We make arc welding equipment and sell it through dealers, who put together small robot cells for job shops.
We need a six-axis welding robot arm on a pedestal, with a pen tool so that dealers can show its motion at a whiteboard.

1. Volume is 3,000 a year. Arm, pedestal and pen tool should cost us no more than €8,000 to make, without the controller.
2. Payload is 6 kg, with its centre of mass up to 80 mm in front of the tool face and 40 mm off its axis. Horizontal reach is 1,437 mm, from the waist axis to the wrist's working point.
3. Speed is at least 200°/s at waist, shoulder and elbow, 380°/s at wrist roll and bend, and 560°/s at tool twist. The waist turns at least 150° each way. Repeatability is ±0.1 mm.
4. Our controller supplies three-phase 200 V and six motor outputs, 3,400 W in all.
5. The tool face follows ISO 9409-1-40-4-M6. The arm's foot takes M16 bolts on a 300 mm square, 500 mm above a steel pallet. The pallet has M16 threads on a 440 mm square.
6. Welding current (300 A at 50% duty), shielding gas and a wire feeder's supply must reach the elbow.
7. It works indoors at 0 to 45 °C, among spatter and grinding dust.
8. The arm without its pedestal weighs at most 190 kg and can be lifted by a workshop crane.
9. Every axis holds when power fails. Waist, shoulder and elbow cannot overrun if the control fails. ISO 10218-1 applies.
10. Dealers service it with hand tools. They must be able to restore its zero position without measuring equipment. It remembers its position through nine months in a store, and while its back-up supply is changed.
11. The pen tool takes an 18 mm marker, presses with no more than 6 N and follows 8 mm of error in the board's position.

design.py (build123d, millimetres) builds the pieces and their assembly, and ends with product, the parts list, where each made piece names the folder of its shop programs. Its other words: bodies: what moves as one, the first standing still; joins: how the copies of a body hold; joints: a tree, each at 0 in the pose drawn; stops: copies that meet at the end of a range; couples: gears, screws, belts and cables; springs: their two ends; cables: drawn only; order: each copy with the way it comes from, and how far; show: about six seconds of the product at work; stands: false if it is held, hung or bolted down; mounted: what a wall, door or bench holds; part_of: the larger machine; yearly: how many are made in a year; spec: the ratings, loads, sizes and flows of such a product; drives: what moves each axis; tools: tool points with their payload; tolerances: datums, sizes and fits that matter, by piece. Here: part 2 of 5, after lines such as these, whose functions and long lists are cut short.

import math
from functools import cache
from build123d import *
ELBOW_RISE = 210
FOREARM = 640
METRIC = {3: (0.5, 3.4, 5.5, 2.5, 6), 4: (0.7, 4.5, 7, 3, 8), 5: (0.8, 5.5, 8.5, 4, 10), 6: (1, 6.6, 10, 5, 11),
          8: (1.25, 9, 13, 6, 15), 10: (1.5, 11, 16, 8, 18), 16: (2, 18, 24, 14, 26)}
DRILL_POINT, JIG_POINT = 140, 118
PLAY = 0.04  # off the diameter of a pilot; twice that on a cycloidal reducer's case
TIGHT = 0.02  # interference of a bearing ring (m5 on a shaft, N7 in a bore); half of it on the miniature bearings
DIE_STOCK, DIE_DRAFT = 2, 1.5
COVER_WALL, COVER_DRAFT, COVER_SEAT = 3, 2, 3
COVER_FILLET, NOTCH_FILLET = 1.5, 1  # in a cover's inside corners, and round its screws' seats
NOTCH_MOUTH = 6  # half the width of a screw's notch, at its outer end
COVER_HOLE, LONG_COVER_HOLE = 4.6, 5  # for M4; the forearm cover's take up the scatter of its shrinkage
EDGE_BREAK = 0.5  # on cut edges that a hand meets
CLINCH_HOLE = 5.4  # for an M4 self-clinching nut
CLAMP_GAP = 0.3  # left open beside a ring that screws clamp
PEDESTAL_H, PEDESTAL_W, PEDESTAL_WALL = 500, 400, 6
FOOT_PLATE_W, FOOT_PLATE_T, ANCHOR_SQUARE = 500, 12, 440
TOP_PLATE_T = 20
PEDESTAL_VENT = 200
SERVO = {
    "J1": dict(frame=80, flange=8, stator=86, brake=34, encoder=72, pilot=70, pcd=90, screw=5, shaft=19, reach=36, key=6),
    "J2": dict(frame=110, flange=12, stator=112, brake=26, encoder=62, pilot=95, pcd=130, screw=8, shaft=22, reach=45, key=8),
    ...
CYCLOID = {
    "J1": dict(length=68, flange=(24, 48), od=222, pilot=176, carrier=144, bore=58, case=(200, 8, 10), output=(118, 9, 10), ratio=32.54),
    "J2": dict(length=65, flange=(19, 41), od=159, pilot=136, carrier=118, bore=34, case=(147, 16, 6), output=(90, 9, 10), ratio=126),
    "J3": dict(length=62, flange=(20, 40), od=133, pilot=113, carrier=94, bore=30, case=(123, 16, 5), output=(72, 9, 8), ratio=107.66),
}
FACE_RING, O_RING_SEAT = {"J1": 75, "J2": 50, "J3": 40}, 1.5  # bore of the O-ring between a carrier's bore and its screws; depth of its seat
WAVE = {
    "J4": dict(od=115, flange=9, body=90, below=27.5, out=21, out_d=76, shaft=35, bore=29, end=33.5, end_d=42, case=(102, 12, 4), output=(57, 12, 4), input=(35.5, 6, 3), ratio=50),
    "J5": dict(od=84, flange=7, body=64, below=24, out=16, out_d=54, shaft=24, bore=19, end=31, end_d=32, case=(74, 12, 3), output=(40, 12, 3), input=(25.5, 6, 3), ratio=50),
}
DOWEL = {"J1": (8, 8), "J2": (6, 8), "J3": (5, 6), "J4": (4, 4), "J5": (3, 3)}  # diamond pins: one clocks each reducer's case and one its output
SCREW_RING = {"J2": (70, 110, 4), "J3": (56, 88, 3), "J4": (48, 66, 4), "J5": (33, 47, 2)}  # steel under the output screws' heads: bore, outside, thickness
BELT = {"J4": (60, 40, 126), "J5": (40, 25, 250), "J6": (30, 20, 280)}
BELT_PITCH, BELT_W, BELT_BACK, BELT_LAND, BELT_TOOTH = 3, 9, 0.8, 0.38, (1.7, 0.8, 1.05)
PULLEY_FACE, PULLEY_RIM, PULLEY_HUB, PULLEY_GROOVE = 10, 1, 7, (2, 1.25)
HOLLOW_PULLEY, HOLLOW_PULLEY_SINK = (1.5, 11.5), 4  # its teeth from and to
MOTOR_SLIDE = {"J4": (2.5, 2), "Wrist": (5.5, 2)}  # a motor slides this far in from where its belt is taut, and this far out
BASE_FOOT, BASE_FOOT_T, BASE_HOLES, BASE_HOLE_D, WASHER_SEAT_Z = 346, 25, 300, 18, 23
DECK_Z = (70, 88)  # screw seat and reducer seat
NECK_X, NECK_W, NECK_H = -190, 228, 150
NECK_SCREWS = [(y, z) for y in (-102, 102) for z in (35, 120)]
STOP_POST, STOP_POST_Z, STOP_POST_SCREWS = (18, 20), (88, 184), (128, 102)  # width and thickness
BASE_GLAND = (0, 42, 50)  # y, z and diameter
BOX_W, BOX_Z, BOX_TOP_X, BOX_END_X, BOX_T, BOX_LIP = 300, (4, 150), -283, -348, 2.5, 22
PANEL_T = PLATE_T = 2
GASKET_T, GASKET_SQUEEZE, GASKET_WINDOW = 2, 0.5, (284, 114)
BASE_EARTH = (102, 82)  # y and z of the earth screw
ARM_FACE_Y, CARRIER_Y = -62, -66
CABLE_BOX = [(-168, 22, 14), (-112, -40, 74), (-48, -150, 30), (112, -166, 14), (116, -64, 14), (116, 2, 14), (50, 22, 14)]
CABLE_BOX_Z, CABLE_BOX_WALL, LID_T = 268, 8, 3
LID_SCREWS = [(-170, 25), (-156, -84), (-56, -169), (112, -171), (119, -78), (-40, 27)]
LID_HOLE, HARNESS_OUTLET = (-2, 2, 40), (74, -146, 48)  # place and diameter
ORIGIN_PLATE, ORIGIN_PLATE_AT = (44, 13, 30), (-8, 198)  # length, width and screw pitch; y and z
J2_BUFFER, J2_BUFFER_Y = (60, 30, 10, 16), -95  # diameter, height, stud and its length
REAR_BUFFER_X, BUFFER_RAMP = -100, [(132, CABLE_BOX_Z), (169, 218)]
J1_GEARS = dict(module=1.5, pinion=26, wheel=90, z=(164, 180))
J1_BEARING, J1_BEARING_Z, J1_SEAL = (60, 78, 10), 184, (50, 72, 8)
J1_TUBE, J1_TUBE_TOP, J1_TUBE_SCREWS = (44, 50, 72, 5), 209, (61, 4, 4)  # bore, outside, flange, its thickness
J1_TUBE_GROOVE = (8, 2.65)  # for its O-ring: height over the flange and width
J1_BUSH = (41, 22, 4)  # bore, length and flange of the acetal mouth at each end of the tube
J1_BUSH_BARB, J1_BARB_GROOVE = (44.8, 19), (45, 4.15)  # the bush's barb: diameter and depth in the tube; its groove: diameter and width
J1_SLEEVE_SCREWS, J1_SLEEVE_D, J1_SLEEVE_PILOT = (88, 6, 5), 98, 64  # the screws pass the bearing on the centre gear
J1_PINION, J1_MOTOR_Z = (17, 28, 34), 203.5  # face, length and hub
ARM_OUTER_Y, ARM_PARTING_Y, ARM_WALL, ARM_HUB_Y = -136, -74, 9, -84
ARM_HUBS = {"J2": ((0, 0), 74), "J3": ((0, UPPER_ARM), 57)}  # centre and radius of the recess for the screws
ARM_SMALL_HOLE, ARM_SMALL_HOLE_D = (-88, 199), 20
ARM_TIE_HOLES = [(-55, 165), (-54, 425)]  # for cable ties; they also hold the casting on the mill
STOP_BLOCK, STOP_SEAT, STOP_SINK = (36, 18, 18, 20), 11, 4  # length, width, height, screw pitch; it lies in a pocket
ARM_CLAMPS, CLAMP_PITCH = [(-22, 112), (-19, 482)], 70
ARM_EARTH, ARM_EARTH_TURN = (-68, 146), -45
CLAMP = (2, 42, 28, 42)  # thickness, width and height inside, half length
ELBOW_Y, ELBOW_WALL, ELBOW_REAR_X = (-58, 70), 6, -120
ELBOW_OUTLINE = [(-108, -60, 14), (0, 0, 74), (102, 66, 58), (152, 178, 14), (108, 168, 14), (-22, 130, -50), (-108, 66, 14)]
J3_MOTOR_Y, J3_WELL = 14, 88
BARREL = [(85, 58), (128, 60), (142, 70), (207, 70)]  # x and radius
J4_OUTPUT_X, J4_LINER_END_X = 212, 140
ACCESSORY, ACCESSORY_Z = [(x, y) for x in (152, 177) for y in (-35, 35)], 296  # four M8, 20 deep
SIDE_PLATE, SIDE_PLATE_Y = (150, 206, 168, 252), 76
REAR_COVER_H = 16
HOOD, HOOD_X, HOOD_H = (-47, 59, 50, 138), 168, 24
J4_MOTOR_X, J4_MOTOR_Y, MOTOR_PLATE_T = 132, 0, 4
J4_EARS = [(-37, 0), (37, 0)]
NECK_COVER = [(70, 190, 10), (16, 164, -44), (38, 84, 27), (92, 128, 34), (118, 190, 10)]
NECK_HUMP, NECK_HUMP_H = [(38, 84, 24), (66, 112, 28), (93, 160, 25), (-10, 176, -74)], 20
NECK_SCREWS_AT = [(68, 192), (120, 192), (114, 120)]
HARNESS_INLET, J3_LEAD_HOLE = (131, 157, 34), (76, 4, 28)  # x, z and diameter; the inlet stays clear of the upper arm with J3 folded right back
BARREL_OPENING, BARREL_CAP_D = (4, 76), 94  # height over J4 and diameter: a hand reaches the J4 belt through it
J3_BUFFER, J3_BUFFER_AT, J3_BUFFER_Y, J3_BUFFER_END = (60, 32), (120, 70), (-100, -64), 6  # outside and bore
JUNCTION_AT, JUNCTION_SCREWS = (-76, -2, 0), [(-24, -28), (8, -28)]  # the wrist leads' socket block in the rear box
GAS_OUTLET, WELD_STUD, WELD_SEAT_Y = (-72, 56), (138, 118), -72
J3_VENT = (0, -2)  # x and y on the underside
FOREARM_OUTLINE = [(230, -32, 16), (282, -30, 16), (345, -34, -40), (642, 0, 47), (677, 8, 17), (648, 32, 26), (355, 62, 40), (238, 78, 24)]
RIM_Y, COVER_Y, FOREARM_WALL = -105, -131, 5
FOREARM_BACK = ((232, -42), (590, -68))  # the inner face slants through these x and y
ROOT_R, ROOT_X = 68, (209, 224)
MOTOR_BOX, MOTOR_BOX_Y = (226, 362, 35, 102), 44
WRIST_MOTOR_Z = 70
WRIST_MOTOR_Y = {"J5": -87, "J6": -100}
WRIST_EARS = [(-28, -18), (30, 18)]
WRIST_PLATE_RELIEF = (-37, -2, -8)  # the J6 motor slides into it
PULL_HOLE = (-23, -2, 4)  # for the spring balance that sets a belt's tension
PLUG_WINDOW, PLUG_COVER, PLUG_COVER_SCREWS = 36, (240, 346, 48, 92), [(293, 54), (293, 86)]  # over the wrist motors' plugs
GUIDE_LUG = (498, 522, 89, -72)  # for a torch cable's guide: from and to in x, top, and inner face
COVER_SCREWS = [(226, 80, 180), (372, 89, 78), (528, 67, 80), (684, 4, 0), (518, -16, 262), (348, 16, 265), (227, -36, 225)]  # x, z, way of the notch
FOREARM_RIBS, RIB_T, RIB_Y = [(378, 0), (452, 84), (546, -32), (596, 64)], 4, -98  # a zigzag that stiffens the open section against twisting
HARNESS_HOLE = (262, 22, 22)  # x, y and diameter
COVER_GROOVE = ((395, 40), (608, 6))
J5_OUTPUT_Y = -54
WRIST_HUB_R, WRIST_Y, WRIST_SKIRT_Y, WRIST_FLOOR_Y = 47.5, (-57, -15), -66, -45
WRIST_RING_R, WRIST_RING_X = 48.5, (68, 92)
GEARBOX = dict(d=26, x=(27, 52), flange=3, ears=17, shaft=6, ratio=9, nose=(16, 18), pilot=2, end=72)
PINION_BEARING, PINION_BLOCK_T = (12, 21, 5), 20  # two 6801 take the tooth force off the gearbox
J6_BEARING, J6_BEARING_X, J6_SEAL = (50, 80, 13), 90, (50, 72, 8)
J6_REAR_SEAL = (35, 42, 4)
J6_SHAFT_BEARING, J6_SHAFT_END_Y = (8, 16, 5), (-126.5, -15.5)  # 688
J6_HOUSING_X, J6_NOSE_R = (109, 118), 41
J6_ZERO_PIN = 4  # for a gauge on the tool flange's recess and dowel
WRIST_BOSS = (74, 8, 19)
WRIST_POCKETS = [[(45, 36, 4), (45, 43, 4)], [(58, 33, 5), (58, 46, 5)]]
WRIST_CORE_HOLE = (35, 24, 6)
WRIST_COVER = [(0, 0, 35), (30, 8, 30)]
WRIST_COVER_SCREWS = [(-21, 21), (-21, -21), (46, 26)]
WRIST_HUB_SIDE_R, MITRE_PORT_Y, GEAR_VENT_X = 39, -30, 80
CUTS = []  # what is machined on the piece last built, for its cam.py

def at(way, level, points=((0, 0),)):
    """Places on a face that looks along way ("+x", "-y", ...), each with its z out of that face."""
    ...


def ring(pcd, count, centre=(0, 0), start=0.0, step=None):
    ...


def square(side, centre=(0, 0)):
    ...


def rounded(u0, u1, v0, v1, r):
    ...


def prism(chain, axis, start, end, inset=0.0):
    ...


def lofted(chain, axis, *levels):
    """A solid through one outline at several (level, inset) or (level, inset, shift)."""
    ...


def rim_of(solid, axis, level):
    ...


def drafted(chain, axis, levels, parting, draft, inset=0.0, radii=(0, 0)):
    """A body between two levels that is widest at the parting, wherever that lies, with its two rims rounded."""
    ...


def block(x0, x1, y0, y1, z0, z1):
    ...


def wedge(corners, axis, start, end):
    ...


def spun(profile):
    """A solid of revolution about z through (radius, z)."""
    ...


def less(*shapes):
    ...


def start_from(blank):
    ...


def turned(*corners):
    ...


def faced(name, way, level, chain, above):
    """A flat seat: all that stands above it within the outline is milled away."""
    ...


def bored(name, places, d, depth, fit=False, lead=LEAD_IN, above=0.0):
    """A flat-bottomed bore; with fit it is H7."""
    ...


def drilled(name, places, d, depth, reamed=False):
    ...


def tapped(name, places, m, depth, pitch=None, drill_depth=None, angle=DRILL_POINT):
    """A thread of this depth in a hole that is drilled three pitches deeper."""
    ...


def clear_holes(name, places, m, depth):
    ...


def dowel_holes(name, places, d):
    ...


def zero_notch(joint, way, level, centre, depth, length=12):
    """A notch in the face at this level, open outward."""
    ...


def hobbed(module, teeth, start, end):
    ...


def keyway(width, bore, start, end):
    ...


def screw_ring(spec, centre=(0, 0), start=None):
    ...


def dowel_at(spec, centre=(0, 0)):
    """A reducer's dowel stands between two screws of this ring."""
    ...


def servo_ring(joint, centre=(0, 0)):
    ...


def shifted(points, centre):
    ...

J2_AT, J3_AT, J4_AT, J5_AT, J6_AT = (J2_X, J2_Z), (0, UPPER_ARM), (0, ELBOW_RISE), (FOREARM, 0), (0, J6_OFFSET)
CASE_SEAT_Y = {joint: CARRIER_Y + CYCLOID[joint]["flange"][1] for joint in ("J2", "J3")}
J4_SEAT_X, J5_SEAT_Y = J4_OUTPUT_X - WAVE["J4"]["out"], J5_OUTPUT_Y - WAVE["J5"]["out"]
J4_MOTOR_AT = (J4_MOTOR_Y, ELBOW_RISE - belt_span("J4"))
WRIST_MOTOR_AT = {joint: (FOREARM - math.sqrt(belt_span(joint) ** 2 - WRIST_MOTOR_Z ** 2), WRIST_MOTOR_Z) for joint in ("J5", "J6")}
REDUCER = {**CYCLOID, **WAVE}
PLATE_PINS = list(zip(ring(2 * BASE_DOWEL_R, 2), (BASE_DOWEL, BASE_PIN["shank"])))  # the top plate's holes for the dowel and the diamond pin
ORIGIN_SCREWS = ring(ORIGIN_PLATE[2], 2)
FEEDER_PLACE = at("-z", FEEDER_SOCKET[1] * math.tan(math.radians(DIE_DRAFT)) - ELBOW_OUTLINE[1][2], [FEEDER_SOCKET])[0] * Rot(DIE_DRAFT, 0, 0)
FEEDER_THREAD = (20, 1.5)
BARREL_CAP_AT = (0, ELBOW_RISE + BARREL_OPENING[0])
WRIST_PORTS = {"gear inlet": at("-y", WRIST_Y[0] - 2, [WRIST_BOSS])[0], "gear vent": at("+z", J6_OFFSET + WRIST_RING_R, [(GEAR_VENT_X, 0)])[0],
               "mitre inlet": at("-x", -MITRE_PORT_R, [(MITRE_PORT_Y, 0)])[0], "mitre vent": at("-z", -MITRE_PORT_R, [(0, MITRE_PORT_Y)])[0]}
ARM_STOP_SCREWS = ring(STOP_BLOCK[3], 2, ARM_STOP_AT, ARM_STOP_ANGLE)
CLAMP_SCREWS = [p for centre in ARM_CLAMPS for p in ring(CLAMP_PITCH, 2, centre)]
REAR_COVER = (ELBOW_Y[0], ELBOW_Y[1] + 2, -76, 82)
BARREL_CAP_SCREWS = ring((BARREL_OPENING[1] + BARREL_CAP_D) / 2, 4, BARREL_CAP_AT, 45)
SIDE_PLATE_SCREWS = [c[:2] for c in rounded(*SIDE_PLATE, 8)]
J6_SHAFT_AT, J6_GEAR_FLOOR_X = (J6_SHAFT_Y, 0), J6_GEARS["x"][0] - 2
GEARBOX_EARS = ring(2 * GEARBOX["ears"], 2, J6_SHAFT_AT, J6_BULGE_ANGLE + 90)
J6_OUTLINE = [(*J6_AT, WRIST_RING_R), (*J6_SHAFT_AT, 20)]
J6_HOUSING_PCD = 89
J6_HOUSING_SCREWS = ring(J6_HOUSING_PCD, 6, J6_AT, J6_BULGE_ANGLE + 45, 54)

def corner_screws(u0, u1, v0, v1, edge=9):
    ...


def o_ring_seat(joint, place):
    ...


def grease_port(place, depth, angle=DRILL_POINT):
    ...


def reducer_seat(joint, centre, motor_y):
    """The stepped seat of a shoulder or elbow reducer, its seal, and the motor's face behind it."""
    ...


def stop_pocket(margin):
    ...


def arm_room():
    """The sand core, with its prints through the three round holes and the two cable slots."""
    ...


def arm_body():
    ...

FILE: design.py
def make_upper_arm():
    blank = arm_body() - arm_room()
    with BuildPart() as arm:
        start_from(blank)
        clear_holes("tie holes", at("-y", ARM_OUTER_Y, ARM_TIE_HOLES), 6, ARM_WALL + 1)
        for joint, (centre, _) in ARM_HUBS.items():
            pcd, _, m = CYCLOID[joint]["output"]
            bored(f"{joint} carrier pilot", at("+y", ARM_FACE_Y, [centre]), CYCLOID[joint]["carrier"], ARM_FACE_Y - CARRIER_Y, fit=True)
            o_ring_seat(joint, at("+y", CARRIER_Y, [centre]))
            clear_holes(f"{joint} carrier screws", at("+y", CARRIER_Y, screw_ring(CYCLOID[joint]["output"], centre)), m, CARRIER_Y - ARM_HUB_Y + DIE_STOCK)
            dowel_holes(f"{joint} carrier dowel", at("+y", CARRIER_Y, dowel_at(CYCLOID[joint]["output"], centre)), DOWEL[joint][1])
            zero_notch(joint, "+y", ARM_FACE_Y, centre, 10)
            faced(f"{joint} screw seat", "-y", ARM_HUB_Y, [(*centre, pcd / 2 + m + 1)], DIE_STOCK + 2)
            grease_port(at("-y", ARM_HUB_Y, [centre]), CARRIER_Y - ARM_HUB_Y + 1)
        drilled("clean-out hole", at("+y", ARM_FACE_Y, [ARM_SMALL_HOLE]), ARM_SMALL_HOLE_D, ARM_WALL + 6)
        faced("stop block's pocket", "+y", ARM_FACE_Y - STOP_SINK, stop_pocket(0.05), STOP_SINK + 1)
        tapped("stop screws", at("+y", ARM_FACE_Y - STOP_SINK, ARM_STOP_SCREWS), 5, 11)
        tapped("clamp screws", at("-y", ARM_OUTER_Y, CLAMP_SCREWS), 5, 11)
        tapped("earth screw", at("-y", ARM_OUTER_Y, [ARM_EARTH]), 5, 11)
    return arm.part


# ================================================================ elbow
ALONG_J4 = Pos(0, 0, ELBOW_RISE) * Rot(0, 90, 0)
HOOD_WINDOW = rounded(-44, 44, HOOD[2] + 11, HOOD[3] - 9, 24)


@cache
def elbow_room():
    """The sand core: rear box, neck and barrel, with prints through the rear opening, the hood's window and both ends of the barrel."""
    inner, well, wave = (ELBOW_Y[0] + ELBOW_WALL, ELBOW_Y[1] - ELBOW_WALL), J3_WELL / 2 + ELBOW_WALL, WAVE["J4"]
    y0, y1, z0, z1 = REAR_COVER
    with BuildPart() as core:
        add(drafted(ELBOW_OUTLINE, "y", inner, 0, DIE_DRAFT, ELBOW_WALL, (3, 3)))
        less(prism([(0, 0, 73)], "y", -70, J3_MOTOR_Y + 3), block(-50, 52, -70, J3_MOTOR_Y + 3, -90, -40), block(-46, 40, -70, J3_MOTOR_Y + 3, 40, 86))
        less(prism(rounded(-well, well, -well, well, 14), "y", J3_MOTOR_Y, 80))
        less(block(J4_MOTOR_X - 12, J4_MOTOR_X + DIE_STOCK, -70, 80, 0, 138) - prism(rounded(-32, 32, J4_MOTOR_AT[1] - 35, 150, 5), "x", 100, 150))  # motor bulkhead
        less(block(-130, ELBOW_REAR_X + 12, -70, 80, -90, 90), block(100, 170, 54, 80, 150, 200), prism([(*GAS_OUTLET, 10)], "y", ELBOW_Y[1] - 10, 80))
        add(prism(rounded(y0 + 12, y1 - 14, z0 + 12, z1 - 12, 22), "x", ELBOW_REAR_X - 30, ELBOW_REAR_X + 14))
        add(ALONG_J4 * spun([(0, 96), (50, 96), (53, 131), (62, 144), (62, 162), (wave["body"] / 2 - DIE_STOCK, 166), (wave["body"] / 2 - DIE_STOCK, J4_SEAT_X + DIE_STOCK),
                             (wave["od"] / 2, J4_SEAT_X + DIE_STOCK), (wave["od"] / 2, 240), (0, 240)]))
        add(prism(HOOD_WINDOW, "x", J4_MOTOR_X + 8, HOOD_X + 28))
        add(prism([(*BARREL_CAP_AT, BARREL_OPENING[1] / 2)], "x", 55, 98))
        less(*[prism([(*post, 6)], "x", JUNCTION_AT[0] - DIE_STOCK, -60) for post in JUNCTION_SCREWS])
    return core.part


@cache
def elbow_body():
    y0, y1, z0, z1 = REAR_COVER
    (rear, rear_r), *middle, (front, front_r) = BARREL
    with BuildPart() as body:
        add(drafted(ELBOW_OUTLINE, "y", ELBOW_Y, 0, DIE_DRAFT, radii=(7, 8)))
        add(ALONG_J4 * spun([(0, rear - DIE_STOCK), (rear_r - 3, rear - DIE_STOCK), (rear_r, rear + 2), *[(r, x) for x, r in middle], (front_r, front + DIE_STOCK), (0, front + DIE_STOCK)]))
        add(lofted(NECK_COVER, "y", (50, -1), (ELBOW_Y[1] + 1 + DIE_STOCK, -0.4)))
        add(drafted(rounded(*SIDE_PLATE, 8), "y", (30, SIDE_PLATE_Y + DIE_STOCK), 30, DIE_DRAFT, -1.3))
        add(prism(rounded(*HOOD, 9), "x", 125, HOOD_X + DIE_STOCK))
        add(prism(rounded(y0 + 1, y1 - 3, z0 + 3, z1 - 3, 8), "x", ELBOW_REAR_X - DIE_STOCK - 2, ELBOW_REAR_X + 8))
        add([drafted([(x, y, 11)], "z", (ELBOW_RISE + 40, ACCESSORY_Z + DIE_STOCK), ELBOW_RISE + 40, DIE_DRAFT) for x, y in ACCESSORY])
        add(drafted([(*WELD_STUD, 15)], "y", (WELD_SEAT_Y - DIE_STOCK, ELBOW_Y[0] + 2), ELBOW_Y[0] + 2, 8))
        add(drafted([(*J3_BUFFER_AT, J3_BUFFER[1] / 2)], "y", (J3_BUFFER_Y[0] + J3_BUFFER_END - DIE_STOCK, ELBOW_Y[0] + 2), J3_BUFFER_Y[1], DIE_DRAFT))
        less(drafted(rounded(*SIDE_PLATE, 26), "y", (66, SIDE_PLATE_Y + 5), 66, -8, 10))
        less(drafted(rounded(*[s * J3_WELL / 2 for s in (-1, 1, -1, 1)], 11), "y", (J3_MOTOR_Y + DIE_STOCK, ELBOW_Y[1] + 5), J3_MOTOR_Y, -DIE_DRAFT))
        less(lofted([(0, 0, CYCLOID["J3"]["od"] / 2)], "y", (ELBOW_Y[0] - 1, 0), (CASE_SEAT_Y["J3"] - DIE_STOCK, 1)),
             lofted([(0, 0, CYCLOID["J3"]["pilot"] / 2 - DIE_STOCK)], "y", (CASE_SEAT_Y["J3"] - DIE_STOCK - 1, 0), (-3, 1)))
    return body.part


def make_elbow():
    wave, blank, front = WAVE["J4"], elbow_body() - elbow_room(), BARREL[-1][0]
    with BuildPart() as elbow:
        start_from(blank)
        faced("J3 motor face", "+y", J3_MOTOR_Y, rounded(-42.5, 42.5, -42.5, 42.5, 10), DIE_STOCK + 1)
        reducer_seat("J3", (0, 0), J3_MOTOR_Y)
        zero_notch("J3", "-y", ELBOW_Y[0], (0, 0), 5, 9)
        faced("buffer boss", "-y", J3_BUFFER_Y[0] + J3_BUFFER_END, [(*J3_BUFFER_AT, 20)], DIE_STOCK + 1)
        tapped("buffer stud", at("-y", J3_BUFFER_Y[0] + J3_BUFFER_END, [J3_BUFFER_AT]), 8, 16)
        tapped("feeder socket", [FEEDER_PLACE], FEEDER_THREAD[0], ELBOW_WALL + 3, FEEDER_THREAD[1], ELBOW_WALL + 5)
        faced("neck cover face", "+y", ELBOW_Y[1] + 1, rounded(-15, 140, 35, 220, 10), DIE_STOCK + 1)
        tapped("neck cover screws", at("+y", ELBOW_Y[1] + 1, NECK_SCREWS_AT), 4, 9)
        bored("service opening", at("+y", ELBOW_Y[1] + 1, [NECK_HUMP[1][:2]]), 44, ELBOW_WALL + 3)
        faced("side plate face", "+y", SIDE_PLATE_Y, rounded(SIDE_PLATE[0] - 12, SIDE_PLATE[1] + 14, SIDE_PLATE[2] - 14, SIDE_PLATE[3] + 14, 10), DIE_STOCK + 1)
        tapped("side plate screws", at("+y", SIDE_PLATE_Y, SIDE_PLATE_SCREWS), 4, 9)
        tapped("gas fitting", at("+y", ELBOW_Y[1], [GAS_OUTLET]), 10, 12, 1)
        bored("J3 lead hole", at("+y", ELBOW_Y[1], [J3_LEAD_HOLE]), J3_LEAD_HOLE[2], ELBOW_WALL + 3)
        grease_port(at("-z", -ELBOW_OUTLINE[1][2], [J3_VENT]), 19, JIG_POINT)
        bored("harness inlet", at("-y", ELBOW_Y[0], [HARNESS_INLET]), HARNESS_INLET[2], ELBOW_WALL + 4, above=2)
        faced("terminal seat", "-y", WELD_SEAT_Y, [(*WELD_STUD, 22)], DIE_STOCK + 1)
        tapped("welding terminal", at("-y", WELD_SEAT_Y, [WELD_STUD]), 8, 14)
        faced("barrel front", "+x", front, [(*J4_AT, 86)], DIE_STOCK + 1)
        bored("room for the J4 flange", at("+x", front, [J4_AT]), wave["od"] + 4, front - J4_SEAT_X)
        bored("J4 reducer pilot", at("+x", J4_SEAT_X, [J4_AT]), wave["body"], 30, fit=True)
        tapped("J4 case screws", at("+x", J4_SEAT_X, screw_ring(wave["case"], J4_AT)), wave["case"][2], 10)
        dowel_holes("J4 case dowel", at("+x", J4_SEAT_X, dowel_at(wave["case"], J4_AT)), DOWEL["J4"][0])
        zero_notch("J4", "+x", front, J4_AT, 6)
        faced("hood face", "+x", HOOD_X, rounded(HOOD[0] - 14, HOOD[1] + 14, HOOD[2] - 14, HOOD[3] + 1, 10), DIE_STOCK + 1)
        tapped("hood screws", at("+x", HOOD_X, corner_screws(*HOOD)), 4, 10)
        faced("J4 motor seat", "+x", J4_MOTOR_X, HOOD_WINDOW, 10)
        tapped("J4 plate screws", at("+x", J4_MOTOR_X, shifted(J4_EARS, J4_MOTOR_AT)), 4, 9)
        faced("rear face", "-x", ELBOW_REAR_X, rounded(-80, 90, -95, 100, 10), DIE_STOCK + 4)
        tapped("rear cover screws", at("-x", ELBOW_REAR_X, corner_screws(*REAR_COVER, 11)), 4, 9)
        bored("junction posts", at("-x", JUNCTION_AT[0] - DIE_STOCK, JUNCTION_SCREWS), 14, DIE_STOCK, above=1)
        tapped("junction screws", at("-x", JUNCTION_AT[0], JUNCTION_SCREWS), 4, 9)
        faced("barrel rear", "-x", BARREL[0][0], [(*BARREL_CAP_AT, BARREL_CAP_D / 2 + 1)], 12)
        tapped("barrel cap screws", at("-x", BARREL[0][0], BARREL_CAP_SCREWS), 4, 8)
        faced("accessory face", "+z", ACCESSORY_Z, rounded(125, 205, -60, 60, 10), DIE_STOCK + 1)
        tapped("accessory threads", at("+z", ACCESSORY_Z, ACCESSORY), 8, 20)
    return elbow.part


# ================================================================ forearm
def beyond_back(depth=0.0):
    """All that lies on the wrist's side of the forearm's slanting inner face, moved in by depth."""
    (x0, y0), (x1, y1) = FOREARM_BACK
    slant = lambda x: y0 + (y1 - y0) * (x - x0) / (x1 - x0) - depth
    return wedge([(150, slant(150)), (750, slant(750)), (750, 100), (150, 100)], "z", -200, 200)


def forearm_tub(wall, radius):
    rim = RIM_Y - DIE_STOCK
    solid = drafted(FOREARM_OUTLINE, "y", (rim - bool(wall), -30), rim, DIE_DRAFT, wall).cut(beyond_back(wall))
    return solid.fillet(radius, max(solid.faces(), key=lambda f: f.normal_at().Y).edges())


@cache
def forearm_body():
    rim, wave, (x0, x1) = RIM_Y - DIE_STOCK, WAVE["J5"], ROOT_X
    box = rounded(*MOTOR_BOX, 16)
    gusset = [(232, -46, 8), (470, -12, 8), (345, 10, 8), (238, -10, 8)]
    with BuildPart() as room:
        add(forearm_tub(FOREARM_WALL, 2.5))
        add(drafted(box, "y", (-90, MOTOR_BOX_Y - FOREARM_WALL), rim, DIE_DRAFT, FOREARM_WALL + 0.3, (0, 4)))
        less(drafted([(*J5_AT, 44)], "y", (J5_SEAT_Y - 18, -50), -50, DIE_DRAFT, 0))
        less(*[drafted([(x, z, 5.5), (*ring(14, 1, (x, z), way)[0], 6)], "y", (rim - 2, -30), rim, -DIE_DRAFT) for x, z, way in COVER_SCREWS])
        for start, end in zip(FOREARM_RIBS, FOREARM_RIBS[1:]):
            less(drafted([(*start, RIB_T / 2), (*end, RIB_T / 2)], "y", (RIB_Y, -40), RIB_Y, -1))
        for joint, centre in WRIST_MOTOR_AT.items():  # posts for the motor plates
            for x, z in shifted(WRIST_EARS, centre):
                out, in_corner = math.copysign(12, z - WRIST_MOTOR_Z), not MOTOR_BOX[0] + 20 < x < MOTOR_BOX[1] - 20
                post = [(x, z, 4.2), *[(x + 1.25 * out, z, 4.2), (x + 1.25 * out, z + 0.6 * out, 4.2)] * in_corner, (x, z + out, 5)]
                less(drafted(post, "y", (WRIST_MOTOR_Y[joint] - DIE_STOCK, MOTOR_BOX_Y), WRIST_MOTOR_Y[joint], -0.6))
    with BuildPart() as root:
        add(Rot(0, 90, 0) * spun([(0, x0 - 8), (ROOT_R, x0 - 8), (ROOT_R, x1 + 12), (0, x1 + 12)]))
        add(wedge([(0, -ROOT_R), (0, ROOT_R), (-70, ROOT_R + 2), (rim, ROOT_R + 3), (rim, -44), (-70, -ROOT_R + 8)], "x", x0 - 8, x1 + 12))
        add(wedge([(x0 - DIE_STOCK, 80), (x0 - DIE_STOCK - 2, 0), (x0 + 2, -70), (x0 + 8, rim), (x1 + 8, rim), (x1 + 5, 0), (x1 + DIE_STOCK, 80)], "z", -100, 100), mode=Mode.INTERSECT)
    with BuildPart() as body:
        add(forearm_tub(0, 6))
        add(drafted(rounded(x1 - 4, *MOTOR_BOX[1:], 16), "y", (-80, MOTOR_BOX_Y), rim, DIE_DRAFT, 0.3, (0, 8)))
        add(root.part)
        add(drafted(gusset, "y", (rim, -50), rim, 4).cut(beyond_back(4)))
        less(drafted([(312, -29, 5), (440, -15, 3), (338, -13, 15)], "y", (-100, -40), -40, 2))
        add(drafted([(*J5_AT, 45)], "y", (-80, J5_SEAT_Y + DIE_STOCK), -80, DIE_DRAFT))
        add(drafted(rounded(FOREARM - 8, FOREARM + 8, 38, 55, 3), "y", (-80, J5_SEAT_Y + DIE_STOCK), -80, DIE_DRAFT))  # pad for the zero notch
        add(drafted(rounded(*GUIDE_LUG[:2], GUIDE_LUG[2] - 20, GUIDE_LUG[2], 4), "y", (rim, GUIDE_LUG[3]), rim, DIE_DRAFT, radii=(0, 2)))
        less(room.part)
        less(Rot(0, 90, 0) * spun([(0, x1 + DIE_STOCK), (33.5, x1 + DIE_STOCK), (34.5, x1 + 10), (0, x1 + 10)]))
        less(lofted([(*J5_AT, wave["body"] / 2 - DIE_STOCK)], "y", (-95, 0), (J5_SEAT_Y - 3, 1)))
    return body.part


def make_forearm():
    j4, j5, blank = WAVE["J4"], WAVE["J5"], forearm_body()
    with BuildPart() as forearm:
        start_from(blank)
        faced("cover face", "-y", RIM_Y, rounded(190, 720, -75, 125, 10), DIE_STOCK + 1)
        tapped("cover screws", at("-y", RIM_Y, COVER_SCREWS), 4, 10)
        for joint, centre in WRIST_MOTOR_AT.items():
            ears = shifted(WRIST_EARS, centre)
            for x, z in ears:
                faced(f"{joint} plate seat", "-y", WRIST_MOTOR_Y[joint], [(u, z, 7) for u, _ in ring(2 * sum(MOTOR_SLIDE["Wrist"]), 2, (x, z))], WRIST_MOTOR_Y[joint] - RIM_Y)
            tapped(f"{joint} plate screws", at("-y", WRIST_MOTOR_Y[joint], ears), 4, 10)
        faced("J5 reducer seat", "+y", J5_SEAT_Y, [(*J5_AT, 49)], DIE_STOCK + 3)
        bored("J5 reducer pilot", at("+y", J5_SEAT_Y, [J5_AT]), j5["body"], 20, fit=True)
        tapped("J5 case screws", at("+y", J5_SEAT_Y, screw_ring(j5["case"], J5_AT)), j5["case"][2], 9)
        dowel_holes("J5 case dowel", at("+y", J5_SEAT_Y, dowel_at(j5["case"], J5_AT)), DOWEL["J5"][0])
        zero_notch("J5", "+y", J5_SEAT_Y, J5_AT, 3)
        reach = SCREW_RING["J4"][1] / 2 + 0.5
        faced("J4 screw seat", "+y", -reach - 1, [(ROOT_X[1] + 8, side * reach, 8) for side in (-1, 1)], ROOT_R + reach + 3)  # with the cutter's side
        bored("plug windows", at("+y", MOTOR_BOX_Y, WRIST_MOTOR_AT.values()), PLUG_WINDOW, FOREARM_WALL + 2)
        tapped("plug cover screws", at("+y", MOTOR_BOX_Y, PLUG_COVER_SCREWS), 4, 8)
        faced("root face", "-x", ROOT_X[0], [(0, 0, 100)], 8)
        bored("J4 output pilot", at("-x", ROOT_X[0]), j4["out_d"], J4_OUTPUT_X - ROOT_X[0], fit=True)
        bored("room for the input shaft", at("-x", J4_OUTPUT_X), j4["shaft"] + 3, 2)
        bored("liner seat", at("-x", J4_OUTPUT_X + 2), j4["bore"] - 2, 22, fit=True)
        clear_holes("J4 output screws", at("-x", J4_OUTPUT_X, screw_ring(j4["output"])), j4["output"][2], 22)
        dowel_holes("J4 output dowel", at("-x", J4_OUTPUT_X, dowel_at(j4["output"])), DOWEL["J4"][1])
        zero_notch("J4", "-x", ROOT_X[0], (0, 0), 6)
        tapped("torch cable guide", at("+z", GUIDE_LUG[2], [(sum(GUIDE_LUG[:2]) / 2, GUIDE_LUG[3] - 14)]), 6, 10, drill_depth=12)
        drilled("harness hole", at("-z", MOTOR_BOX[2], [HARNESS_HOLE]), HARNESS_HOLE[2], 12)
    return forearm.part

# ================================================================ wrist
@cache
def wrist_body():
    (back, inner), (x0, x1) = WRIST_Y, WRIST_RING_X
    side = [(0, 0, WRIST_HUB_SIDE_R), (x0 + 8, -12, 8), (x0 + 8, 54, 8)]
    with BuildPart() as body:
        add(drafted(side, "y", (back + 3, inner + DIE_STOCK), back + 3, DIE_DRAFT))
        add(drafted([(0, 0, WRIST_HUB_R)], "y", (WRIST_SKIRT_Y - DIE_STOCK, -46), back + 3, DIE_DRAFT, radii=(0, 4)))
        add(prism(J6_OUTLINE, "x", x0, x1 + DIE_STOCK))
        add(drafted([WRIST_BOSS], "y", (back - 2, -40), -40, 3, radii=(2, 0)))
        less(drafted([(0, 0, 23)], "y", (WRIST_FLOOR_Y + DIE_STOCK, inner + DIE_STOCK + 1), inner, 2))
        less(prism([(*J6_AT, 16.5)], "x", x0 - 1, x1 + 3), prism([(*J6_AT, 32.5)], "x", J6_GEAR_FLOOR_X + DIE_STOCK, x1 + 3), prism([(*J6_SHAFT_AT, 9.5)], "x", 10, x1 + 3))
        less(drafted([WRIST_CORE_HOLE], "y", (-47, inner + DIE_STOCK + 1), inner, 2, radii=(2, 0)))
        less(*[drafted(pocket, "y", (back, -32), back, 3, radii=(0, 2)) for pocket in WRIST_POCKETS])
        less(lofted([(0, 0, 41.5)], "y", (WRIST_SKIRT_Y - DIE_STOCK - 1, 0), (back - DIE_STOCK, 1)))
    return body.part


def make_wrist():
    wave, blank, (back, inner), (x0, x1) = WAVE["J5"], wrist_body(), WRIST_Y, WRIST_RING_X
    with BuildPart() as wrist:
        start_from(blank)
        faced("gate", "-y", -44, rounded(-WRIST_HUB_R - 25, 1 - WRIST_HUB_R, -24, 24, 10), 26)
        faced("skirt", "-y", WRIST_SKIRT_Y, [(0, 0, 54)], DIE_STOCK + 1)
        bored("room for the J5 flange", at("-y", WRIST_SKIRT_Y), wave["od"] + 3, back - WRIST_SKIRT_Y)
        bored("J5 output pilot", at("-y", back), wave["out_d"], J5_OUTPUT_Y - back, fit=True)
        bored("room for the input shaft", at("-y", J5_OUTPUT_Y), wave["shaft"] + 2, 2)
        drilled("shaft passage", at("-y", J5_OUTPUT_Y + 2), 13, 12)
        clear_holes("J5 output screws", at("-y", J5_OUTPUT_Y, screw_ring(wave["output"])), wave["output"][2], 12)
        dowel_holes("J5 output dowel", at("-y", J5_OUTPUT_Y, dowel_at(wave["output"])), DOWEL["J5"][1])
        zero_notch("J5", "-y", WRIST_SKIRT_Y, (0, 0), 6)
        for port in WRIST_PORTS.values():
            grease_port([port], 16)
        faced("cover face", "+y", inner, rounded(-55, x0 - 4, -55, 75, 10), DIE_STOCK + 1)
        bored("mitre room", at("+y", inner), 49, inner - WRIST_FLOOR_Y)
        bored("bearing seat", at("+y", WRIST_FLOOR_Y), J6_SHAFT_BEARING[1] - TIGHT / 2, J6_SHAFT_BEARING[2], fit=True, lead=0.3)
        tapped("cover screws", at("+y", inner, WRIST_COVER_SCREWS), 3, 8)
        faced("housing face", "+x", x1, rounded(-75, 65, -40, 90, 10), DIE_STOCK + 1)
        bored("bearing pilot", at("+x", x1, [J6_AT]), J6_BEARING[1], x1 - J6_BEARING_X, fit=True)
        bored("gear room", at("+x", J6_BEARING_X, [J6_AT]), 69, J6_BEARING_X - J6_GEAR_FLOOR_X)
        bored("rear seal seat", at("+x", J6_GEAR_FLOOR_X, [J6_AT]), *J6_REAR_SEAL[1:], fit=True)
        bored("torch passage", at("+x", J6_BEARING_X, [J6_AT]), J6_REAR_SEAL[0] + 2, J6_BEARING_X - x0 + 1)
        faced("gearbox seat", "+x", GEARBOX["x"][1], gearbox_flange(1), x1 - GEARBOX["x"][1])
        bored("gearbox bore", at("+x", GEARBOX["x"][1], [J6_SHAFT_AT]), GEARBOX["d"], GEARBOX["x"][1] - GEARBOX["x"][0] + 1, fit=True)
        drilled("mitre passage", at("+x", GEARBOX["x"][0], [J6_SHAFT_AT]), 23, 8)
        tapped("gearbox screws", at("+x", GEARBOX["x"][1], GEARBOX_EARS), 3, 8)
        tapped("housing screws", at("+x", x1, J6_HOUSING_SCREWS), 3, 9)
    return wrist.part


def gearbox_flange(gap=0.0):
    centre = (*J6_SHAFT_AT, GEARBOX["d"] / 2 + 0.5 + gap)
    return [(*GEARBOX_EARS[0], 4 + gap), centre, (*GEARBOX_EARS[1], 4 + gap), centre]


@cache
def j6_housing_body():
    rear, (flange, nose) = WRIST_RING_X[1] + CLAMP_GAP - DIE_STOCK, J6_HOUSING_X
    with BuildPart() as body:
        add(drafted(J6_OUTLINE, "x", (rear, flange), rear, DIE_DRAFT, -0.2, (0, 1)))
        add(drafted([(*J6_AT, J6_NOSE_R)], "x", (flange - 1, nose), flange, DIE_DRAFT, radii=(0, 2.5)))
        less(lofted([(*J6_AT, J6_SEAL[1] / 2 - DIE_STOCK)], "x", (rear - 1, 0), (nose - 4, 1)))
    return body.part


def make_j6_housing():
    """It stands clear of the wrist's face, so that its screws (1.2 N m) clamp the bearing's split outer ring whatever its width."""
    blank, rear, (flange, nose) = j6_housing_body(), WRIST_RING_X[1] + CLAMP_GAP, J6_HOUSING_X
    shoulder = J6_BEARING_X + J6_BEARING[2]
    with BuildPart() as housing:
        start_from(blank)
        faced("joint face", "-x", rear, rounded(-75, 65, -40, 90, 10), DIE_STOCK + 1)
        bored("bearing seat", at("-x", rear, [J6_AT]), J6_BEARING[1], shoulder - rear, fit=True)
        bored("seal seat", at("-x", shoulder, [J6_AT]), J6_SEAL[1], nose - 2 - shoulder, fit=True)
        bored("flange passage", at("-x", shoulder, [J6_AT]), J6_SEAL[0] + 2, nose - shoulder + 1)
        clear_holes("housing screws", at("-x", rear, J6_HOUSING_SCREWS), 3, flange - rear)
        drilled("zero pin", at("-x", rear, ring(J6_HOUSING_PCD, 1, J6_AT, 90)), J6_ZERO_PIN, flange - rear + 2, reamed=True)
    return housing.part


# ================================================================ moulded covers
def notches(screws, axis, start, end, inset=0.0, mouth=NOTCH_MOUTH):
    """Recesses, open to the edge, in which a cover's screws lie."""
    lean = abs(end - start) * math.tan(math.radians(COVER_DRAFT))
    return [lofted([(u, v, 4.6), (*ring(44, 1, (u, v), way)[0], mouth)], axis, (start, inset), (end, inset - lean)) for u, v, way in screws]


def sharp_edges(solid, but=()):
    """The edges at which two faces meet at an angle."""
    faces = solid.faces()
    normals = lambda edge: [face.normal_at(edge @ 0.5) for face in faces if edge in face.edges()]
    return [edge for edge in solid.edges() if edge not in but and (n := normals(edge))[0].get_angle(n[-1]) > 3]


def cover_shell(chain, way, level, height, band, bevel, screws, shift=(0, 0), boss_mouth=NOTCH_MOUTH, hole=COVER_HOLE):
    """A shallow shell on a face: upright for band, then bevelled to its crown. Inside, the boss round each notch widens toward the wall."""
    axis, sign = way[1], 1 if way[0] == "+" else -1
    up, lean = (lambda h: level + sign * h), band * math.tan(math.radians(COVER_DRAFT))
    with BuildPart() as room:
        add(lofted(chain, axis, (up(-1), COVER_WALL), (up(band - 1), COVER_WALL + lean), (up(height - COVER_WALL), bevel + COVER_WALL * 0.5, shift)))
        less(*notches(screws, axis, up(-2), up(height), -COVER_WALL + 0.75, boss_mouth))
        fillet(sharp_edges(room.part, rim_of(room.part, axis, up(-1))), COVER_FILLET)
    with BuildPart() as shell:
        outer = lofted(chain, axis, (up(0), 0), (up(band), lean), (up(height), bevel, shift))
        add(outer.fillet(2.5, rim_of(outer, axis, up(height))))
        less(room.part, *[notch.fillet(NOTCH_FILLET, rim_of(notch, axis, up(COVER_SEAT))) for notch in notches(screws, axis, up(COVER_SEAT), up(height + 1))])
        less(*[lofted([(u, v, hole / 2)], axis, (up(-1), 0), (up(COVER_SEAT + 1), -0.1)) for u, v, _ in screws])
    return shell.part


def make_forearm_cover():
    (x0, z0), (x1, z1) = COVER_GROOVE
    shell = cover_shell(FOREARM_OUTLINE, "-y", RIM_Y, RIM_Y - COVER_Y, 11, 8.5, COVER_SCREWS, (0, -4), hole=LONG_COVER_HOLE)
    with BuildPart() as cover:
        add(shell)
        less(lofted([(x0, z0, 2.4), (x1, z1, 2.4)], "y", (COVER_Y - 0.5, 0), (COVER_Y + 0.8, 1.3)))
    return cover.part


def make_rear_cover():
    return cover_shell(rounded(*REAR_COVER, 12), "-x", ELBOW_REAR_X, REAR_COVER_H, 9, 5, corner_screws(*REAR_COVER, 11))


def make_hood():
    return cover_shell(rounded(*HOOD, 10), "+x", HOOD_X, HOOD_H, 12, 6, corner_screws(*HOOD), boss_mouth=2 * NOTCH_MOUTH)


def make_neck_cover():
    face = ELBOW_Y[1] + 1
    with BuildPart() as cover:
        add(drafted(NECK_COVER, "y", (face, face + COVER_SEAT), face, COVER_DRAFT))
        add(drafted(NECK_HUMP, "y", (face + 1, face + NECK_HUMP_H), face, 8, radii=(0, 11)))
        flange = cover.faces().filter_by(Plane.XZ).sort_by(Axis.Y)[1]
        fillet(flange.inner_wires()[0].edges(), COVER_FILLET)
        less(drafted(NECK_HUMP, "y", (face - 1, face + NECK_HUMP_H - COVER_WALL), face - 1, 8, COVER_WALL, (0, 8)))
        seat = cover.faces().filter_by(Plane.XZ).sort_by(Axis.Y)[0]
        fillet(seat.inner_wires()[0].edges(), COVER_FILLET)
        less(*[lofted([(x, z, COVER_HOLE / 2)], "y", (face - 1, 0), (face + COVER_SEAT + 1, -0.1)) for x, z in NECK_SCREWS_AT])
    return cover.part


# ================================================================ sheet metal
def folded(corners, thickness, radius, width):
    """A strip along the middle line through (x, z), centred on y = 0, with this inside radius at every corner."""
    line = [Vector(x, 0, z) for x, z in corners]
    runs = [(b - a).normalized() for a, b in zip(line, line[1:])]
    left = [Vector(-r.Z, 0, r.X) for r in runs]
    sides = []
    for side in (thickness / 2, -thickness / 2):
        edges, last = [], line[0] + left[0] * side
        for k in range(1, len(runs)):
            turn = math.atan2(runs[k].dot(left[k - 1]), runs[k].dot(runs[k - 1]))
            reach = math.copysign(radius + thickness / 2, turn)
            centre = line[k] - runs[k - 1] * reach * math.tan(turn / 2) + left[k - 1] * reach
            arc = [centre + n * (side - reach) for n in (left[k - 1], (left[k - 1] + left[k]).normalized(), left[k])]
            edges += [Edge.make_line(last, arc[0]), Edge.make_three_point_arc(*arc)]
            last = arc[2]
        sides += [*edges, Edge.make_line(last, line[-1] + left[-1] * side)]
    ends = [Edge.make_line(p + n * thickness / 2, p - n * thickness / 2) for p, n in ((line[0], left[0]), (line[-1], left[-1]))]
    start_from(Solid.extrude(Pos(0, -width / 2, 0) * Face(Wire(sides + ends)), (0, width, 0)))
    CUTS.append(dict(kind="folded", corners=corners, thickness=thickness, radius=radius))


def pierced(places, d, thickness):
    less(*[place * prism([(0, 0, d / 2)], "z", -thickness - 0.5, 0.5) for place in places])


def sheet_threads(name, places, m, thickness):
    tapped(name, places, m, thickness + 2 * METRIC[m][0], drill_depth=thickness + 4 * METRIC[m][0])


def flat_plate(chain, thickness, holes=(), m=4):
    with BuildPart() as plate:
        start_from(prism(chain, "z", 0, thickness))
        if holes:
            pierced(at("+z", thickness, holes), METRIC[m][1], thickness)
    return plate.part


def break_edges(plate, *ways):
    """A small chamfer round the outline of a plate's top ("+z") or underside ("-z")."""
    faces = plate.faces().sort_by(Axis.Z)
    rims = {way: faces[-1 if way == "+z" else 0].outer_wire() for way in ways}
    CUTS.append(dict(kind="blank", solid=plate.part))
    CUTS.extend(dict(kind="broken", name="break the edge", way=way, rim=rim) for way, rim in rims.items())
    chamfer([edge for rim in rims.values() for edge in rim.edges()], EDGE_BREAK)


def make_foot_plate():
    with BuildPart() as plate:
        CUTS.clear()
        with BuildSketch():
            RectangleRounded(FOOT_PLATE_W, FOOT_PLATE_W, 3)
            Circle(PEDESTAL_VENT / 2, mode=Mode.SUBTRACT)
            with GridLocations(ANCHOR_SQUARE, ANCHOR_SQUARE, 2, 2):
                Circle(METRIC[16][1] / 2, mode=Mode.SUBTRACT)
        extrude(amount=FOOT_PLATE_T)
        break_edges(plate, "+z", "-z")
    return plate.part


def make_pedestal_wall():
    with BuildPart() as wall:
        CUTS.clear()
        with BuildSketch():
            Rectangle(PEDESTAL_W - PEDESTAL_WALL, PEDESTAL_H - FOOT_PLATE_T - TOP_PLATE_T, align=Align.MIN)
        extrude(amount=PEDESTAL_WALL)
        chamfer(wall.edges().filter_by(Axis.Y).group_by(Axis.Z)[-1].sort_by(Axis.X)[0], EDGE_BREAK)  # the pedestal's corner; welds cover the other edges
    return wall.part


def make_top_plate():
    with BuildPart() as plate:
        CUTS.clear()
        with BuildSketch():
            RectangleRounded(PEDESTAL_W, PEDESTAL_W, 2)
        extrude(amount=TOP_PLATE_T)
        break_edges(plate, "+z", "-z")
        sheet_threads("robot's bolts", at("+z", TOP_PLATE_T, square(BASE_HOLES)), 16, TOP_PLATE_T)
        for name, (place, d) in zip(("robot's dowel", "robot's diamond pin"), PLATE_PINS):
            drilled(name, at("+z", TOP_PLATE_T, [place]), d, TOP_PLATE_T + 2, reamed=True)
    return plate.part


PANEL_SLOPE = Vector(BOX_TOP_X - BOX_END_X, 0, BOX_Z[1] - BOX_Z[0])
PANEL = Location(Plane(((BOX_TOP_X + BOX_END_X) / 2, 0, sum(BOX_Z) / 2), (0, -1, 0), (-PANEL_SLOPE.Z, 0, PANEL_SLOPE.X)))
PANEL_L = PANEL_SLOPE.length - 6
PANEL_SCREWS = [(x, y) for x in (-128, 0, 128) for y in (-PANEL_L / 2 + 14, PANEL_L / 2 - 10)]
PANEL_OUTLINE = rounded(-BOX_W / 2, BOX_W / 2, -PANEL_L / 2, PANEL_L / 2, 3)
GASKET_WINDOW_OUTLINE = rounded(*[side * size / 2 for size in GASKET_WINDOW for side in (-1, 1)], 4)
SOCKETS, SOCKET_SCREWS, SOCKET_WINDOW = {"control": (-72, 0), "power": (-6, 0)}, [(x, y) for x in (-16, 16) for y in (-51.5, 51.5)], (35, 82)  # size 16 B housings
SOCKET_HOLES = [p for centre in SOCKETS.values() for p in shifted(SOCKET_SCREWS, centre)]
GAS_INLET, WELD_INLET = (-128, -20), (122, 0)
BOARD_AT, BOARD, BOARD_HOLES, BOARD_SPACER = (60, 24), (70, 44, 1.6), [(x, y) for x in (-31, 31) for y in (-18, 18)], 8
BATTERY_AT, BATTERY_SCREWS = (60, -26), [(-33, 0), (33, 0)]
BATTERY_SOCKETS = [(-12, -14), (8, -14)]  # on the board, each with its own diode: a new pack goes in before the old one comes out


def box_corners(inset):
    """The box's four corners as (x, z), this far inside it: top and bottom of the slope at the ends."""
    up, low, high = PANEL_SLOPE.normalized(), BOX_Z[0] + inset, BOX_Z[1] - inset
    slope_x = lambda z: BOX_END_X + (z - BOX_Z[0]) * up.X / up.Z + inset / up.Z
    return [(slope_x(high), high), (NECK_X - inset, high), (NECK_X - inset, low), (slope_x(low), low)]


def make_connector_box():
    lip, middle = PANEL_SLOPE.normalized() * BOX_LIP, box_corners(BOX_T / 2)
    (x0, z0), (x1, z1) = middle[0], middle[-1]
    with BuildPart() as box:
        folded([(x0 - lip.X, z0 - lip.Z), *middle, (x1 + lip.X, z1 + lip.Z)], BOX_T, BOX_T, BOX_W - 2 * BOX_T)
        pierced(at("+x", NECK_X, [BASE_GLAND]), BASE_GLAND[2], BOX_T)
        pierced(at("+x", NECK_X, NECK_SCREWS), METRIC[6][1], BOX_T)
        pierced(at("+x", NECK_X, [BASE_EARTH]), METRIC[5][1], BOX_T)
        drilled("clinch nuts", [PANEL * p for p in at("+z", 0, PANEL_SCREWS)], CLINCH_HOLE, BOX_T + 0.5)
    return box.part


def make_box_end():
    return flat_plate([(x, z, 2 * BOX_T) for x, z in box_corners(2 * BOX_T)[::-1]], BOX_T)


def make_panel_gasket():
    with BuildPart() as gasket:
        start_from(prism(PANEL_OUTLINE, "z", 0, GASKET_T))
        less(prism(GASKET_WINDOW_OUTLINE, "z", 0, GASKET_T))
        pierced(at("+z", GASKET_T, PANEL_SCREWS), METRIC[4][1], GASKET_T)
    return gasket.part


def make_connector_panel():
    x, y = SOCKET_WINDOW[0] / 2, SOCKET_WINDOW[1] / 2
    with BuildPart() as panel:
        start_from(prism(PANEL_OUTLINE, "z", 0, PANEL_T))
        less(*[prism(rounded(u - x, u + x, v - y, v + y, 2), "z", -1, 3) for u, v in SOCKETS.values()])
        pierced(at("+z", PANEL_T, PANEL_SCREWS), METRIC[4][1], PANEL_T)
        pierced(at("+z", PANEL_T, shifted(BOARD_HOLES, BOARD_AT) + shifted(BATTERY_SCREWS, BATTERY_AT)), METRIC[3][1], PANEL_T)
        pierced(at("+z", PANEL_T, [GAS_INLET]), 12.2, PANEL_T)
        pierced(at("+z", PANEL_T, [WELD_INLET]), 24.2, PANEL_T)
        break_edges(panel, "+z", "-z")
        drilled("clinch nuts", at("+z", PANEL_T, SOCKET_HOLES), CLINCH_HOLE, PANEL_T + 0.5)
    return panel.part


def make_stop_post():
    """Its origin lies at the slot's mouth, with y down the slot."""
    (width, thickness), (low, high) = STOP_POST, STOP_POST_Z
    r, holes = width / 2 - 0.1, at("+z", thickness, [(0, NECK_H - z) for z in STOP_POST_SCREWS])
    with BuildPart() as post:
        start_from(prism([(2 - r, NECK_H - high + 2, 2), (r - 2, NECK_H - high + 2, 2), (0, NECK_H - low - width / 2, r)], "z", 0, thickness))
        clear_holes("screws", holes, 6, thickness)
        bored("screw heads", holes, METRIC[6][4], 6.5)
    return post.part


def make_origin_plate():
    """The pointer by which J1 is brought near its zero."""
    x, y = ORIGIN_PLATE[0] / 2, ORIGIN_PLATE[1] / 2
    with BuildPart() as plate:
        start_from(prism(rounded(-x, x, -y, y, 2), "z", 0, PLATE_T))
        less(wedge([(-3, -y - 1), (3, -y - 1), (0, 3 - y)], "z", 0, PLATE_T))
        pierced(at("+z", PLATE_T, ORIGIN_SCREWS), METRIC[4][1], PLATE_T)
    return plate.part


def make_screw_ring(joint):
    (bore, outside, thickness), output = SCREW_RING[joint], REDUCER[joint]["output"]
    with BuildPart() as plate:
        start_from(prism([(0, 0, outside / 2)], "z", 0, thickness))
        pierced(at("+z", thickness), bore, thickness)
        pierced(at("+z", thickness, screw_ring(output)), METRIC[output[2]][1], thickness)
    return plate.part


def make_turret_lid():
    chain = [*CABLE_BOX[:4], (115.8, -74, 14), (55, -54, -6), (38, 25, 11)]
    blank = flat_plate(chain, LID_T, LID_SCREWS)
    with BuildPart() as lid:
        start_from(blank)
        for x, y, d in (LID_HOLE, HARNESS_OUTLET, (REAR_BUFFER_X, J2_BUFFER_Y, METRIC[J2_BUFFER[2]][1])):
            pierced(at("+z", LID_T, [(x, y)]), d, LID_T)
        break_edges(lid, "+z", "-z")
    return lid.part


def make_saddle_clamp():
    t, inner, high, foot = CLAMP
    x = inner / 2 + t / 2
    with BuildPart() as clamp:
        folded([(-foot, t / 2), (-x, t / 2), (-x, high + t / 2), (x, high + t / 2), (x, t / 2), (foot, t / 2)], t, t, 16)
        pierced(at("+z", t, ring(CLAMP_PITCH, 2)), METRIC[5][1], t)
    return clamp.part


def slot_ends(joint, ear, along):
    return [ring(2 * reach, 1, ear, along)[0] for reach in (-MOTOR_SLIDE[joint][0], MOTOR_SLIDE[joint][1])]


def motor_plate(joint, chain, ears, along, pull_hole=None):
    """The motor sits in the pilot; the ears' slots let it slide in to take its belt, and back to tension it."""
    servo = SERVO[joint]
    with BuildPart() as plate:
        start_from(prism(chain, "z", 0, MOTOR_PLATE_T))
        pierced(at("+z", MOTOR_PLATE_T), servo["pilot"] + 0.2, MOTOR_PLATE_T)
        less(*[prism([(*p, METRIC[4][1] / 2) for p in slot_ends(joint, ear, along)], "z", -1, 6) for ear in ears])
        if pull_hole:
            pierced(at("+z", MOTOR_PLATE_T, [pull_hole]), pull_hole[2], MOTOR_PLATE_T)
        sheet_threads("motor screws", at("+z", MOTOR_PLATE_T, servo_ring(joint)), servo["screw"], MOTOR_PLATE_T)
    return plate.part


def make_j4_motor_plate():
    (left_low, left_high), (right_low, right_high) = ([(*p, 6) for p in slot_ends("J4", ear, 90)] for ear in J4_EARS)
    return motor_plate("J4", [left_high, left_low, (-25, -25, 4.5), (25, -25, 4.5), right_low, right_high, (25, 25, 4.5), (-25, 25, 4.5)], J4_EARS, 90)


def make_wrist_motor_plate():
    (rear, _), (_, front), far = *[slot_ends("Wrist", ear, 0) for ear in WRIST_EARS], SERVO["Wrist"]["pcd"] / 2 / math.sqrt(2)
    return motor_plate("Wrist", [(*rear, 6), (far, -far, 4.5), (*front, 6), (-far, far, 4.5), WRIST_PLATE_RELIEF], WRIST_EARS, 0, PULL_HOLE)


def make_pinion_block():
    """In the wrist's y and z, from the gearbox's flange forward; the gearbox's pilot centres it."""
    _, seat, width = PINION_BEARING
    with BuildPart() as support:
        start_from(prism(gearbox_flange(), "z", 0, PINION_BLOCK_T))
        drilled("hub passage", at("+z", PINION_BLOCK_T, [J6_SHAFT_AT]), seat - 3, PINION_BLOCK_T + 1)
        bored("front bearing seat", at("+z", PINION_BLOCK_T, [J6_SHAFT_AT]), seat - TIGHT / 2, width, fit=True, lead=0.3)
        bored("rear bearing seat", at("-z", 0, [J6_SHAFT_AT]), seat - TIGHT / 2, width + GEARBOX["pilot"] + 0.5, fit=True, lead=0.3)
        clear_holes("gearbox screws", at("+z", PINION_BLOCK_T, GEARBOX_EARS), 3, PINION_BLOCK_T)
    return support.part


def make_barrel_cap():
    return flat_plate([(0, 0, BARREL_CAP_D / 2)], PLATE_T, shifted(BARREL_CAP_SCREWS, (0, -BARREL_CAP_AT[1])))


def make_plug_cover():
    return flat_plate(rounded(*PLUG_COVER, 8), PLATE_T, PLUG_COVER_SCREWS)


def make_side_plate():
    return flat_plate(rounded(*SIDE_PLATE, 8), PLATE_T, SIDE_PLATE_SCREWS)


def make_wrist_cover():
    return flat_plate(WRIST_COVER, PLATE_T, WRIST_COVER_SCREWS, 3)


def make_battery_board():
    with BuildPart() as board:
        with BuildSketch():
            Rectangle(*BOARD[:2])
            with Locations(*BOARD_HOLES):
                Circle(1.6, mode=Mode.SUBTRACT)
        extrude(amount=BOARD[2])
    return board.part


# ================================================================ turned pieces
def make_j1_cable_tube():
    bore, d, flange, t = J1_TUBE
    top, floor, (low, width) = J1_TUBE_TOP - DECK_Z[0], d - 2 * O_RING_SEAT, J1_TUBE_GROOVE
    (recess, wide), near = J1_BARB_GROOVE, J1_BUSH_BARB[1] - 0.2
    barb_grooves = [corner for z in (top - near, near + wide - t) for corner in ((bore, z), (recess, z), (recess, z - wide), (bore, z - wide))]
    with BuildPart() as tube:
        turned((bore, -t, 1.5), (flange, -t, 0.5), (flange, 0, 0.5), (d - PLAY, 0), (d - PLAY, low), (floor, low), (floor, low + width), (d - PLAY, low + width),
               (d - PLAY, top, 1), (bore, top, 1), *barb_grooves)
        clear_holes("flange screws", at("-z", -t, screw_ring(J1_TUBE_SCREWS)), J1_TUBE_SCREWS[2], t)
    return tube.part


def make_j1_bush():
    (bore, length, flange), (barb, deep), seat = J1_BUSH, J1_BUSH_BARB, J1_TUBE[0] + 0.08
    with BuildPart() as bush:  # tight in the tube's mouth, with a barb that springs out into its groove
        turned((bore, -length, 0.5), (seat, -length, 0.5), (barb, -deep - 0.4), (barb, -deep), (seat, -deep), (seat, 0),
               (J1_TUBE[1], 0), (J1_TUBE[1], flange, 0.8), (bore + 5, flange), (bore + 1.5, flange - 1.5), (bore, 0))
    return bush.part


def make_centre_gear():
    module, teeth, (low, high) = J1_GEARS["module"], J1_GEARS["wheel"], J1_GEARS["z"]
    face, seat, bore, tip = high - low, J1_BEARING_Z - low, J1_TUBE[1] + 4, module * (teeth + 2)
    with BuildPart() as gear:
        turned((J1_SLEEVE_PILOT, 0, 0.5), (tip, 0, 0.5), (tip, face, 0.5), (65, face), (65, seat, 0.3), (J1_BEARING[0] + TIGHT, seat), (J1_BEARING[0] + TIGHT, seat + J1_BEARING[2], 0.5),
               (bore, seat + J1_BEARING[2], 0.5), (bore, 3), (J1_SLEEVE_PILOT, 3))
        holes = at("+z", face, screw_ring(J1_SLEEVE_SCREWS))
        clear_holes("sleeve screws", holes, J1_SLEEVE_SCREWS[2], face)
        bored("screw heads", holes, METRIC[5][4], 5.5)
        hobbed(module, teeth, 0, face)
    return gear.part


def make_j1_pinion():
    module, teeth, servo = J1_GEARS["module"], J1_GEARS["pinion"], SERVO["J1"]
    tip, (face, length, hub) = module * (teeth + 2), J1_PINION
    with BuildPart() as pinion:
        turned((servo["shaft"], 0, 0.5), (tip, 0, 0.5), (tip, face, 0.5), (hub, face), (hub, length, 0.5), (servo["shaft"], length, 0.5))
        keyway(servo["key"], servo["shaft"], 0, length)
        tapped("set screw", at("+y", hub / 2, [(0, length - 5)]), 5, 10, drill_depth=12)
        hobbed(module, teeth, 0, face)
    return pinion.part


def pulley_radius(teeth):
    return teeth * BELT_PITCH / math.tau - BELT_LAND


def pulley_grooves(teeth, start, end):
    width, depth = PULLEY_GROOVE
    bottom = pulley_radius(teeth) - depth + width / 2
    groove = prism([(bottom, 0, width / 2), (bottom + 3, 0, width / 2)], "z", start, end)
    return [Rot(0, 0, 360 * k / teeth) * groove for k in range(teeth)]


def hollow_pulley(joint, bore):
    """Sits on a strain wave unit's input end at z = 0; the bore is (diameter, z) from the top down to there."""
    wave, teeth = WAVE[joint], BELT[joint][0]
    d, (rim, top) = round(2 * pulley_radius(teeth), 2), HOLLOW_PULLEY
    with BuildPart() as pulley:
        turned((wave["end_d"], -3, 0.3), (d + 5, -3, 0.3), (d + 5, rim, 0.3), (d, rim), (d, top, 0.3), *bore, (wave["end_d"], 0))
        holes = at("+z", top, screw_ring(wave["input"]))
        clear_holes("input screws", holes, wave["input"][2], top)
        bored("screw heads", holes, METRIC[3][4], HOLLOW_PULLEY_SINK)
        less(*pulley_grooves(teeth, rim + 0.3, top + 1))
        CUTS.append(dict(kind="grooved", teeth=teeth, radius=pulley_radius(teeth), start=rim + 0.3, end=top))
    return pulley.part


def make_j4_pulley():
    return hollow_pulley("J4", [(WAVE["J4"]["bore"] - 1, HOLLOW_PULLEY[1], 0.3), (WAVE["J4"]["bore"] - 1, 0)])
